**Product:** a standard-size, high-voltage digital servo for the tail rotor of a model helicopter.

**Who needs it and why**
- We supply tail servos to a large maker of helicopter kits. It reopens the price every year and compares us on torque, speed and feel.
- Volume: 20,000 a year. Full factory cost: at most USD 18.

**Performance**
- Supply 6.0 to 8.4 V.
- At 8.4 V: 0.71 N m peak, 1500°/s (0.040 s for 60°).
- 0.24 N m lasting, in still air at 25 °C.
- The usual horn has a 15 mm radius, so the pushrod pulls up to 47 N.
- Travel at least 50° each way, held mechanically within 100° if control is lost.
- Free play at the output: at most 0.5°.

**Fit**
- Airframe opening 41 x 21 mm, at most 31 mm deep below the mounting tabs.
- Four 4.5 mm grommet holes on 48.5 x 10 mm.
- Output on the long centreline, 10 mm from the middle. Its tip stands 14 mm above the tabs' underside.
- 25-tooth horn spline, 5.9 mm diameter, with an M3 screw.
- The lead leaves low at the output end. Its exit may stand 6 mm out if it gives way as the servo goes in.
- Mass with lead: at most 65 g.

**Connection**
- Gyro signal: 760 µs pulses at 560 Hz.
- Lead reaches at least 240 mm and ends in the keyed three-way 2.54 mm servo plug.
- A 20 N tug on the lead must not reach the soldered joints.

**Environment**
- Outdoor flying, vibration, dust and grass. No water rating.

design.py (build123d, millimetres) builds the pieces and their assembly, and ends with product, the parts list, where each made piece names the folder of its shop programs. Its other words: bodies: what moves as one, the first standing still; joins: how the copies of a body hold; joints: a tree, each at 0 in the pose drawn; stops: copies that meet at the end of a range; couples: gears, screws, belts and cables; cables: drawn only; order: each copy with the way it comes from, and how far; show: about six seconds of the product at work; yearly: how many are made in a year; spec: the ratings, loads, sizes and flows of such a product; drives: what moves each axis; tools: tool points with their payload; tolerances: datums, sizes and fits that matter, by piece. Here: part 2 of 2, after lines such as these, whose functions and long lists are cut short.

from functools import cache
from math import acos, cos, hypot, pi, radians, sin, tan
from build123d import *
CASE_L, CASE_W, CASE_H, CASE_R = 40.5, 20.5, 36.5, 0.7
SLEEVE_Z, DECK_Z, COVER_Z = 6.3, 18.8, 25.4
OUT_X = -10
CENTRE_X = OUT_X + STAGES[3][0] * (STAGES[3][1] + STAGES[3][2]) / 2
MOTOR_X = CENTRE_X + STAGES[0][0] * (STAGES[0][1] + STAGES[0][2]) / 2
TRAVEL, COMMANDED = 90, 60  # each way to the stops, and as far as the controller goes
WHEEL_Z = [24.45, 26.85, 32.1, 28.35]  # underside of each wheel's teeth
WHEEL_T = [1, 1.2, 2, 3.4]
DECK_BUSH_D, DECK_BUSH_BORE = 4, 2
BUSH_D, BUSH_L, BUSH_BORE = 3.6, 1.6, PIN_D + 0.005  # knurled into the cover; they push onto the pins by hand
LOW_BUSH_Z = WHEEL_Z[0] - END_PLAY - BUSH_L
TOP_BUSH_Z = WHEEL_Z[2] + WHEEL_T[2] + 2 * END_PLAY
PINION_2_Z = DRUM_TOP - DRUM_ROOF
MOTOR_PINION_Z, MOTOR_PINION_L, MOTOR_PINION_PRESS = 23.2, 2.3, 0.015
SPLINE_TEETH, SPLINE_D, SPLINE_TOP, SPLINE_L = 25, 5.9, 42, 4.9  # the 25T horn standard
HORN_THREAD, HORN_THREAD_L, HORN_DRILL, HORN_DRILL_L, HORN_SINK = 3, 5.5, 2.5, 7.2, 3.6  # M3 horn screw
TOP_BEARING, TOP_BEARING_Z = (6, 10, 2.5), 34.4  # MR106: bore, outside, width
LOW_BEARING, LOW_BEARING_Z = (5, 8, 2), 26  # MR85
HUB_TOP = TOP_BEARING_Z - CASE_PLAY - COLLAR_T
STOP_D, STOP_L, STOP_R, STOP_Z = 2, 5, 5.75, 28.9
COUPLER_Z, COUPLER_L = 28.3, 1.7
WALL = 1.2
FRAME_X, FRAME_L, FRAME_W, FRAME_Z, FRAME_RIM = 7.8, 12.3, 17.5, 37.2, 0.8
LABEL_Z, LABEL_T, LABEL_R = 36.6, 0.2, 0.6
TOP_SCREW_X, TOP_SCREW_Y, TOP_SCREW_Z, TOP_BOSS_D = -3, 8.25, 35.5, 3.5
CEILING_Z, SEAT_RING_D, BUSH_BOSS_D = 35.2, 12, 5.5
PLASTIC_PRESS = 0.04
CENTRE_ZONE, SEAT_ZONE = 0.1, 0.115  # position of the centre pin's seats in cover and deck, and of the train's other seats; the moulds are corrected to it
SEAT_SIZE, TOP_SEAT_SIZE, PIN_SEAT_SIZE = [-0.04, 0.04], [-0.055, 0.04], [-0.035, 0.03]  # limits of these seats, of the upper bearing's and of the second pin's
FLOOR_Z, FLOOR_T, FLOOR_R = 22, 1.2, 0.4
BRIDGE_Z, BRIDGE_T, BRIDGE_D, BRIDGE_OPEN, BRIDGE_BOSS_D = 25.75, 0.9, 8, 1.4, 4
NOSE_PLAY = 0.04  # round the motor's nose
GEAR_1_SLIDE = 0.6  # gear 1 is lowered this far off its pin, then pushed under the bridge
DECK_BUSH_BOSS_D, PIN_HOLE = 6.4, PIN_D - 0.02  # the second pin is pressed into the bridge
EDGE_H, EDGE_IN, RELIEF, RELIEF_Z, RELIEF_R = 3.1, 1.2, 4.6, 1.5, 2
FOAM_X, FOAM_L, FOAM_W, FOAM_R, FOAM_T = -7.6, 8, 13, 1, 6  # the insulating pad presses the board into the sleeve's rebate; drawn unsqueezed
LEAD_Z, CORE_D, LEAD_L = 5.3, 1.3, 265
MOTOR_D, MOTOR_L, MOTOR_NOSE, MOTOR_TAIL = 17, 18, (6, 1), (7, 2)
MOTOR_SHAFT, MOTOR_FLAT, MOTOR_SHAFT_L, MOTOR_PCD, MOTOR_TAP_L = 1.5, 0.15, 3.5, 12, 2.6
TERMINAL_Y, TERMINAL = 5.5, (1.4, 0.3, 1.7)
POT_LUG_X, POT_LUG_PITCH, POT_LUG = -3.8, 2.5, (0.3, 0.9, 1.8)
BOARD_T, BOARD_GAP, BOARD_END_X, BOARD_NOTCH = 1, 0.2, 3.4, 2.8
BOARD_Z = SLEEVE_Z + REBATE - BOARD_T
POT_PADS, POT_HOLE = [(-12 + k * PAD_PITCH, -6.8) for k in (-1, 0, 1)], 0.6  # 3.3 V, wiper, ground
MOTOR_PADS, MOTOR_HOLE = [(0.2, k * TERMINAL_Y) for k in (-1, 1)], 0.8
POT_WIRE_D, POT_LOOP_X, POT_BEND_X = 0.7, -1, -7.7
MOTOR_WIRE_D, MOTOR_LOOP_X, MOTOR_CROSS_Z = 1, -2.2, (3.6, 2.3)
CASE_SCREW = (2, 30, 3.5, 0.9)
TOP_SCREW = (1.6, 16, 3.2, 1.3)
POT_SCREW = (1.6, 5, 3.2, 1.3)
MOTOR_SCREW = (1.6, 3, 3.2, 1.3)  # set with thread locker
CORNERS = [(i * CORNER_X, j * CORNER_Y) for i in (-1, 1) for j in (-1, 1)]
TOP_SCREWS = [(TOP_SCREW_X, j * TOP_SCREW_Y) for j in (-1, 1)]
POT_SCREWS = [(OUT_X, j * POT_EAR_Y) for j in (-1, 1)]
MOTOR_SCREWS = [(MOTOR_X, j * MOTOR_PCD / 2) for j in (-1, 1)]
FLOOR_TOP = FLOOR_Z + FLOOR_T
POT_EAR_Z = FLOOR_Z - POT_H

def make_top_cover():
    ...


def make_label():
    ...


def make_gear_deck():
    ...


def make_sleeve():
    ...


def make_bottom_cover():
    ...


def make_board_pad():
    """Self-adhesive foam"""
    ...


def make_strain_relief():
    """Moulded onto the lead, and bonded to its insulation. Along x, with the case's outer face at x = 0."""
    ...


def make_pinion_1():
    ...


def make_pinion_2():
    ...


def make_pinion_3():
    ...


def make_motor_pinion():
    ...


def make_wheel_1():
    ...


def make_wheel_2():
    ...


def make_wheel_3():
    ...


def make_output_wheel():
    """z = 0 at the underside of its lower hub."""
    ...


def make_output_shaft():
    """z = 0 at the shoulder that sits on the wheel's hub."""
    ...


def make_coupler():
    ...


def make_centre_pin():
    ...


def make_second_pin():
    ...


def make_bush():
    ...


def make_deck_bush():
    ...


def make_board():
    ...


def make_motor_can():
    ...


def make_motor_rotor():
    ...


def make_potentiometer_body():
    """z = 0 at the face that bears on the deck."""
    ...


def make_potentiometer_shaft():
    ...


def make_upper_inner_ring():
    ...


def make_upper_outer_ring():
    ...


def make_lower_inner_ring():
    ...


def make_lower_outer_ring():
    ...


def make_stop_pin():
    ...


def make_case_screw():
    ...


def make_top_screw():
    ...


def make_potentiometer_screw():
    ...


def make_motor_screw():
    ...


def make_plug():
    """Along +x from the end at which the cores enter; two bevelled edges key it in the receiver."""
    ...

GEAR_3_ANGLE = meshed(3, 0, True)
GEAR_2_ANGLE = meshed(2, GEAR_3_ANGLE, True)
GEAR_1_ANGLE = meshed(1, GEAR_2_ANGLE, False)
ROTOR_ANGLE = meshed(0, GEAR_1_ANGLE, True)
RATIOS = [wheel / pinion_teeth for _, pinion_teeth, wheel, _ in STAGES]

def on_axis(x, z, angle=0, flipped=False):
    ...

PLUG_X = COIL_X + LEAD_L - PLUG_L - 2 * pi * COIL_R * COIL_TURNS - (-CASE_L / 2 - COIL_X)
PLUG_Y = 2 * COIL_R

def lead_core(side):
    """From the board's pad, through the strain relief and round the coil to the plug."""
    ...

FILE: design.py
def potentiometer_wire(side):
    """A service loop, 30 long: out toward the motor's seat, round a half circle, back along the wall and down through the board."""
    lug_y, lug_z, top = side * POT_LUG_PITCH, POT_EAR_Z - POT_LUG[2] + POT_WIRE_D / 2, BOARD_Z + BOARD_T
    x, y = POT_PADS[side + 1]
    z = top + POT_BEND_X - x
    turn_x = POT_LOOP_X - hypot(y - lug_y, z - lug_z) / 2
    way = [([OUT_X + POT_LUG_X + POT_LUG[0] / 2, lug_y, lug_z], [1, 0, 0]), ([turn_x, lug_y, lug_z], [1, 0, 0]), ([POT_LOOP_X, (lug_y + y) / 2, (lug_z + z) / 2], [0, y - lug_y, z - lug_z]),
           ([turn_x, y, z], [-1, 0, 0]), ([POT_BEND_X, y, z], [-1, 0, 0]), ([x, y, top], [0, 0, -1])]
    return [["case", point, heading] for point, heading in way]


def motor_wire(side):
    """A slack loop under the board, to the terminal on the other side; one wire passes over the other."""
    x, y = MOTOR_PADS[side > 0]
    cross_z, z = MOTOR_CROSS_Z[side > 0], FLOOR_Z - MOTOR_L - TERMINAL[2] + MOTOR_WIRE_D / 2
    way = [([x, y, BOARD_Z - MOTOR_WIRE_D / 2], [-1, -side / 2, -1]), ([MOTOR_LOOP_X, 0, cross_z], [0.4, -side, (z - BOARD_Z) / 30]),
           ([(x + MOTOR_X) / 2, -y, z], [1, 0, 0]), ([MOTOR_X - TERMINAL[0] / 2, -y, z], [1, 0, 0])]
    return [["case", point, heading] for point, heading in way]


if __name__ == "__main__":
    bush, case_screw, top_screw = make_bush(), make_case_screw(), make_top_screw()
    potentiometer_screw, motor_screw = make_potentiometer_screw(), make_motor_screw()
    assembly = Compound(children=[
        Location((0, 0, 0)) * make_gear_deck(),  # Gear deck-1
        Location((0, 0, 0)) * make_top_cover(),  # Top cover-1
        Location((0, 0, SLEEVE_Z)) * make_sleeve(),  # Sleeve-1
        Location((0, 0, 0)) * make_bottom_cover(),  # Bottom cover-1
        Location((FRAME_X, 0, LABEL_Z)) * make_label(),  # Label-1
        Location((-CASE_L / 2, 0, LEAD_Z)) * make_strain_relief(),  # Strain relief-1
        Location((0, 0, BOARD_Z)) * make_board(),  # Board-1
        Location((FOAM_X, 0, BOARD_Z - FOAM_T)) * make_board_pad(),  # Board pad-1
        on_axis(OUT_X, HUB_TOP) * make_output_shaft(),  # Output shaft-1
        on_axis(OUT_X, LOW_BEARING_Z) * make_output_wheel(),  # Output wheel-1
        on_axis(OUT_X, COUPLER_Z) * make_coupler(),  # Coupler-1
        on_axis(OUT_X - STOP_R, STOP_Z) * make_stop_pin(),  # Stop pin-1
        on_axis(OUT_X, TOP_BEARING_Z) * make_upper_inner_ring(),  # Upper inner ring-1
        on_axis(OUT_X, TOP_BEARING_Z) * make_upper_outer_ring(),  # Upper outer ring-1
        on_axis(OUT_X, LOW_BEARING_Z) * make_lower_inner_ring(),  # Lower inner ring-1
        on_axis(OUT_X, LOW_BEARING_Z) * make_lower_outer_ring(),  # Lower outer ring-1
        on_axis(CENTRE_X, WHEEL_Z[2], GEAR_3_ANGLE) * make_wheel_3(),  # Third wheel-1
        on_axis(CENTRE_X, WHEEL_Z[2] + WHEEL_T[2], GEAR_3_ANGLE, True) * make_pinion_3(),  # Third pinion-1
        on_axis(MOTOR_X, WHEEL_Z[1], GEAR_2_ANGLE) * make_wheel_2(),  # Second wheel-1
        on_axis(MOTOR_X, PINION_2_Z, GEAR_2_ANGLE) * make_pinion_2(),  # Second pinion-1
        on_axis(CENTRE_X, WHEEL_Z[0], GEAR_1_ANGLE) * make_wheel_1(),  # First wheel-1
        on_axis(CENTRE_X, WHEEL_Z[0], GEAR_1_ANGLE) * make_pinion_1(),  # First pinion-1
        on_axis(MOTOR_X, MOTOR_PINION_Z, ROTOR_ANGLE) * make_motor_pinion(),  # Motor pinion-1
        on_axis(CENTRE_X, LOW_BUSH_Z) * make_centre_pin(),  # Centre pin-1
        on_axis(MOTOR_X, BRIDGE_Z + BRIDGE_T) * make_second_pin(),  # Second pin-1
        on_axis(CENTRE_X, LOW_BUSH_Z) * make_deck_bush(),  # Deck bush-1
        *[on_axis(x, TOP_BUSH_Z + BUSH_L, 0, True) * bush for x in (CENTRE_X, MOTOR_X)],  # Bush
        on_axis(MOTOR_X, FLOOR_Z) * make_motor_can(),  # Motor can-1
        on_axis(MOTOR_X, FLOOR_Z, ROTOR_ANGLE) * make_motor_rotor(),  # Motor rotor-1
        on_axis(OUT_X, FLOOR_Z) * make_potentiometer_body(),  # Potentiometer body-1
        on_axis(OUT_X, FLOOR_Z) * make_potentiometer_shaft(),  # Potentiometer shaft-1
        *[Location((x, y, FLOOR_TOP)) * motor_screw for x, y in MOTOR_SCREWS],  # Motor screw
        *[Location((x, y, POT_EAR_Z), (180, 0, 0)) * potentiometer_screw for x, y in POT_SCREWS],  # Potentiometer screw
        *[Location((x, y, TOP_SCREW_Z)) * top_screw for x, y in TOP_SCREWS],  # Top screw
        *[Location((x, y, RELIEF_Z), (180, 0, 0)) * case_screw for x, y in CORNERS],  # Case screw
        Location((PLUG_X, PLUG_Y, 0)) * make_plug(),  # Plug-1
    ])


def made(folder, material, finish):
    return {"folder": folder, "material": material, "finish": finish}


def forming_screw(sizes, pitch):
    d, length = sizes[:2]
    return {"bought": f"thread-forming pan head screw {d} x {length}, cross recess", "material": "steel", "finish": "blackened steel",
            "threads": [{"male": True, "d": d, "pitch": -pitch, "from": [0, 0, 0], "to": [0, 0, -length]}]}


def spindle(name, x):
    return {"name": name, "type": "hinge", "on": "case", "moves": name, "at": [x, 0, WHEEL_Z[3]], "axis": [0, 0, 1]}


def seat(x, d, z, size=SEAT_SIZE):
    return {"at": [x + d / 2, 0, z], "size": size, "position": CENTRE_ZONE if x == CENTRE_X else SEAT_ZONE}


def put(copies, way, travel):
    return {"put": copies if isinstance(copies, list) else [copies], "from": way, "travel": travel}


ABOVE, BELOW = [0, 0, 1], [0, 0, -1]
BLACK, HARD_ANODISED = "#262c31 plastic", "dark grey anodised aluminium"
VOLTS, STALL_AMPS = 8.4, 3.7
MOTOR = f"coreless DC motor 17 x 20, shaft 1.5 with flat, {VOLTS} V, 22800 rpm, stall 13 mN m at {STALL_AMPS} A"
POTENTIOMETER = "servo potentiometer 5k linear, 10 x 10, 220 deg, tab shaft"
UPPER_BEARING, LOWER_BEARING = "ball bearing MR106 6 x 10 x 2.5", "ball bearing MR85 5 x 8 x 2"
STALL, HORN = 0.71, 15  # N m at 8.4 V; the usual horn's radius

product = {
    "name": "Standard-size digital HV tail servo",
    "yearly": 20000,
    "pieces": {
        "Top cover": made("top_cover", "PA6-GF30", BLACK),
        "Gear deck": made("gear_deck", "PA6-GF30", BLACK),
        "Bottom cover": made("bottom_cover", "PA6-GF30", BLACK),
        "Sleeve": made("sleeve", "aluminium 6063-T6", "#f53a4c anodised aluminium"),
        "Label": made("label", "PET", "#c9476c plastic"),
        "Strain relief": made("strain_relief", "TPE", "black rubber"),
        "Board": made("board", "FR4", "red"),
        "Board pad": made("board_pad", "foam", "black foam"),
        "Output shaft": made("output_shaft", "stainless steel 304", "stainless steel"),
        "Output wheel": made("output_wheel", "aluminium 7075-T6", HARD_ANODISED),
        "Third wheel": made("third_wheel", "aluminium 7075-T6", HARD_ANODISED),
        "Second wheel": made("second_wheel", "aluminium 7075-T6", HARD_ANODISED),
        "First wheel": made("first_wheel", "aluminium 7075-T6", HARD_ANODISED),
        "Third pinion": made("third_pinion", "alloy steel 42CrMo4", "steel"),
        "Second pinion": made("second_pinion", "alloy steel 42CrMo4", "steel"),
        "First pinion": made("first_pinion", "alloy steel 42CrMo4", "steel"),
        "Motor pinion": made("motor_pinion", "brass C360", "brass"),
        "Centre pin": made("centre_pin", "bearing steel 100Cr6", "steel"),
        "Second pin": made("second_pin", "bearing steel 100Cr6", "steel"),
        "Bush": made("bush", "brass C360", "brass"),
        "Deck bush": made("deck_bush", "brass C360", "brass"),
        "Coupler": made("coupler", "acetal (POM)", "white plastic"),
        "Stop pin": {"bought": f"grooved pin DIN 1473 {STOP_D} x {STOP_L}", "material": "steel", "finish": "steel"},
        "Upper inner ring": {"bought": UPPER_BEARING, "material": "steel", "finish": "steel", "grams": 0.2},
        "Upper outer ring": {"bought": UPPER_BEARING, "material": "steel", "finish": "steel", "grams": 0.4},
        "Lower inner ring": {"bought": LOWER_BEARING, "material": "steel", "finish": "steel", "grams": 0.1},
        "Lower outer ring": {"bought": LOWER_BEARING, "material": "steel", "finish": "steel", "grams": 0.2},
        "Motor can": {"bought": MOTOR, "material": "steel", "finish": "nickel", "grams": 21.5,
                      "threads": [{"male": False, "d": MOTOR_SCREW[0], "pitch": 0.35, "from": [0, y, 0], "to": [0, y, -MOTOR_TAP_L]} for _, y in MOTOR_SCREWS]},
        "Motor rotor": {"bought": MOTOR, "material": "steel", "finish": "steel", "grams": 0.3},  # the shaft alone: the coil's mass counts with the can
        "Potentiometer body": {"bought": POTENTIOMETER, "material": "PBT", "finish": "black plastic", "grams": 1.1},
        "Potentiometer shaft": {"bought": POTENTIOMETER, "material": "PBT", "finish": "black plastic", "grams": 0.2},
        "Motor screw": {"bought": f"ISO7045 M{MOTOR_SCREW[0]}x{MOTOR_SCREW[1]}"},
        "Potentiometer screw": forming_screw(POT_SCREW, 0.5),
        "Top screw": forming_screw(TOP_SCREW, 0.5),
        "Case screw": forming_screw(CASE_SCREW, 0.6),
        "Plug": {"bought": "JR plug, 3-way 2.54, keyed, 8.4 V supply and signal, 3 A lasting and 5 A peak, crimped on its 265 lead of 3 x 22 AWG", "material": "nylon", "finish": "black plastic", "grams": 0.6},
    },
    "bodies": {
        "case": ["Gear deck-1"],
        "output": ["Output shaft-1", "Output wheel-1", "Coupler-1", "Stop pin-1", "Upper inner ring-1", "Lower outer ring-1", "Potentiometer shaft-1"],
        "gear 3": ["Third wheel-1", "Third pinion-1"],
        "gear 2": ["Second wheel-1", "Second pinion-1"],
        "gear 1": ["First wheel-1", "First pinion-1"],
        "rotor": ["Motor rotor-1", "Motor pinion-1"],
    },
    "joins": [
        ["Output shaft-1", "Output wheel-1", "press"], ["Coupler-1", "Output wheel-1", "press"], ["Stop pin-1", "Output wheel-1", "press"],
        ["Potentiometer shaft-1", "Coupler-1", "press"], ["Lower inner ring-1", "Gear deck-1", "press"], ["Upper outer ring-1", "Top cover-1", "press"],
        ["Third pinion-1", "Third wheel-1", "press"], ["Second pinion-1", "Second wheel-1", "press"], ["First pinion-1", "First wheel-1", "press"],
        ["Motor pinion-1", "Motor rotor-1", "press"],
        ["Deck bush-1", "Gear deck-1", "press"], ["Bush-1", "Top cover-1", "press"], ["Bush-2", "Top cover-1", "press"],
        ["Centre pin-1", "Deck bush-1", "press"], ["Second pin-1", "Gear deck-1", "press"],
        ["Label-1", "Top cover-1", "glue"], ["Board pad-1", "Board-1", "glue"],
    ],
    "joints": [{**spindle("output", OUT_X), "range": [-TRAVEL, TRAVEL]},
               spindle("gear 3", CENTRE_X), spindle("gear 2", MOTOR_X), spindle("gear 1", CENTRE_X), spindle("rotor", MOTOR_X)],
    "stops": [{"joint": "output", "at": end, "between": ["Stop pin-1", "Top cover-1"]} for end in (-TRAVEL, TRAVEL)],
    "couples": [
        {"follows": "gear 3", "drive": "output", "ratio": -RATIOS[3], "between": ["Third pinion-1", "Output wheel-1"]},
        {"follows": "gear 2", "drive": "gear 3", "ratio": -RATIOS[2], "between": ["Second pinion-1", "Third wheel-1"]},
        {"follows": "gear 1", "drive": "gear 2", "ratio": -RATIOS[1], "between": ["First pinion-1", "Second wheel-1"]},
        {"follows": "rotor", "drive": "gear 1", "ratio": -RATIOS[0], "between": ["Motor pinion-1", "First wheel-1"]},
    ],
    # 13 mN m x 86.4 x 0.66 = 0.74 N m at stall, with the friction on teeth and pins; 22800 rpm / 86.4 = 1580 deg/s, or 0.038 s for 60 deg (0.053 at 6.0 V)
    # The rated torque takes 1.4 W to hold and 1.7 W to work to and fro: sleeve 57 C and winding 70 C in still air of 25 C
    "drives": [{"joint": "output", "by": ["Motor can-1", "Motor rotor-1"], "rated": round(STALL / 3, 2), "peak": STALL, "speed": 1500}],
    "tools": [{"on": "Output shaft-1", "at": [OUT_X, 0, SPLINE_TOP], "payload_kg": round(STALL / HORN * 1000 / 9.81, 1)}],
    # Rails: VBAT, 6.0 to 8.4 V and 3.7 A at stall, from the receiver by the red core, back by the brown one (22 AWG); +3V3, 15 mA, from the regulator U2.
    # Motor: the H-bridge Q1 to Q4 with its driver U3, by two 24 AWG wires. Potentiometer: +3V3, wiper to the controller U1 and ground, by three 28 AWG wires.
    # Temperature: the thermistor R9 on the board, beside the motor's can and under its seat, to U1.
    # Command: 760 us at 560 Hz, by the orange core to U1. It has no brake, fan, fuse or stop button: the drive ends when the plug's supply goes.
    # The position loop, and the cut-back to a fifth after 2 s of stall or above 70 C, are U1's firmware, which is left out
    "cables": [
        *[{"d": CORE_D, "finish": colour, "through": lead_core(side)} for side, colour in ((-1, "#f58a2a plastic"), (0, "#e0262c plastic"), (1, "#6b3a2c plastic"))],
        *[{"d": POT_WIRE_D, "finish": colour, "through": potentiometer_wire(side)} for side, colour in ((-1, "red plastic"), (0, "white plastic"), (1, "black plastic"))],
        *[{"d": MOTOR_WIRE_D, "finish": colour, "through": motor_wire(side)} for side, colour in ((-1, "red plastic"), (1, "black plastic"))],
    ],
    "order": [
        {"put": ["Gear deck-1"]},
        put("Deck bush-1", ABOVE, 10),  # bush, pins and bearing are pressed while the bare deck stands on an anvil
        put("Second pin-1", ABOVE, 10),
        {"group": "first gear", "steps": [{"put": ["First wheel-1"]}, put("First pinion-1", ABOVE, 6)]},
        {"put": ["@first gear"], "path": [[-GEAR_1_SLIDE, 0, 0], [0, 0, 14]]},
        put("Centre pin-1", ABOVE, 16),
        put(["Lower inner ring-1", "Lower outer ring-1"], ABOVE, 5),  # by its inner ring
        put(["Potentiometer body-1", "Potentiometer shaft-1"], BELOW, 16),
        put(["Potentiometer screw-1", "Potentiometer screw-2"], BELOW, 10),
        {"group": "motor", "steps": [{"put": ["Motor can-1", "Motor rotor-1"]}, put("Motor pinion-1", ABOVE, 6)]},
        put("@motor", BELOW, 12),
        put(["Motor screw-1", "Motor screw-2"], ABOVE, 18),
        {"group": "second gear", "steps": [{"put": ["Second wheel-1"]}, put("Second pinion-1", ABOVE, 6)]},
        put("@second gear", ABOVE, 12),
        {"group": "output gear", "steps": [{"put": ["Output wheel-1"]}, put("Output shaft-1", ABOVE, 8), put("Stop pin-1", ABOVE, 15), put("Coupler-1", BELOW, 8)]},
        put("@output gear", ABOVE, 12),  # with the potentiometer centred, and the stop pin toward the lead's end
        {"group": "third gear", "steps": [{"put": ["Third wheel-1"]}, put("Third pinion-1", BELOW, 6)]},
        put("@third gear", ABOVE, 16),  # then teeth and pins are greased
        {"group": "cover", "steps": [{"put": ["Top cover-1"]}, put(["Bush-1", "Bush-2"], BELOW, 12), put(["Upper inner ring-1", "Upper outer ring-1"], BELOW, 14)]},
        put("@cover", ABOVE, 20),
        put(["Top screw-1", "Top screw-2"], ABOVE, 22),
        put("Sleeve-1", BELOW, 20),
        # Lead and motor wires are soldered to the board on the bench; the potentiometer's wires reach 20 beyond the sleeve, and are soldered to it out there
        put("Board-1", BELOW, 20),  # then the motor wires are soldered to the motor's terminals, which stand in the open
        put("Strain relief-1", BELOW, 8),
        put("Board pad-1", BELOW, 8),
        put("Bottom cover-1", BELOW, 8),
        put([f"Case screw-{k}" for k in (1, 2, 3, 4)], BELOW, 32),
        put("Label-1", ABOVE, 6),
        put("Plug-1", [0, 1, 0], 10),  # it comes crimped on the lead, which goes in with the strain relief
    ],
    "show": [{"move": {"output": angle}, "seconds": seconds} for angle, seconds in ((45, 0.8), (-45, 1.1), (15, 0.6), (-15, 0.4), (COMMANDED, 1), (-COMMANDED, 1.4), (0, 0.8))],

    # Both mouldings are measured from their seam, the centre pin's seat and the output's
    "tolerances": {
        "Gear deck": {"datums": [[0, (CASE_W - WALL) / 2, COVER_Z], [CENTRE_X, 0, FLOOR_TOP], [OUT_X + (LOW_BEARING[0] + PLASTIC_PRESS) / 2, 0, LOW_BEARING_Z + LOW_BEARING[2] / 2]],
                      "features": [seat(OUT_X, LOW_BEARING[0] + PLASTIC_PRESS, LOW_BEARING_Z + LOW_BEARING[2] / 2), seat(CENTRE_X, DECK_BUSH_D - PLASTIC_PRESS, FLOOR_TOP),
                                   seat(MOTOR_X, MOTOR_NOSE[0] + NOSE_PLAY, FLOOR_Z + FLOOR_T / 2), seat(MOTOR_X, PIN_HOLE, WHEEL_Z[1] + WHEEL_T[1], PIN_SEAT_SIZE)]},
        "Top cover": {"datums": [[0, (CASE_W - WALL) / 2, COVER_Z], [CENTRE_X, 0, CEILING_Z], [OUT_X, 0, CEILING_Z]],
                      "features": [seat(OUT_X, TOP_BEARING[1] - PLASTIC_PRESS, CEILING_Z, TOP_SEAT_SIZE), *[seat(x, BUSH_D - PLASTIC_PRESS, CEILING_Z) for x in (CENTRE_X, MOTOR_X)]]},
    },
    "spec": {"grams": 58.4, "volts": VOLTS, "mates": [["Output shaft-1", f"M{HORN_THREAD}"]],
             "loads": [{"joint": "output", "newton_metres": STALL}, {"on": "Output shaft-1", "newtons": round(STALL / HORN * 1000), "way": [0, 1, 0], "at": [OUT_X, 0, SPLINE_TOP - 1]}]},
}
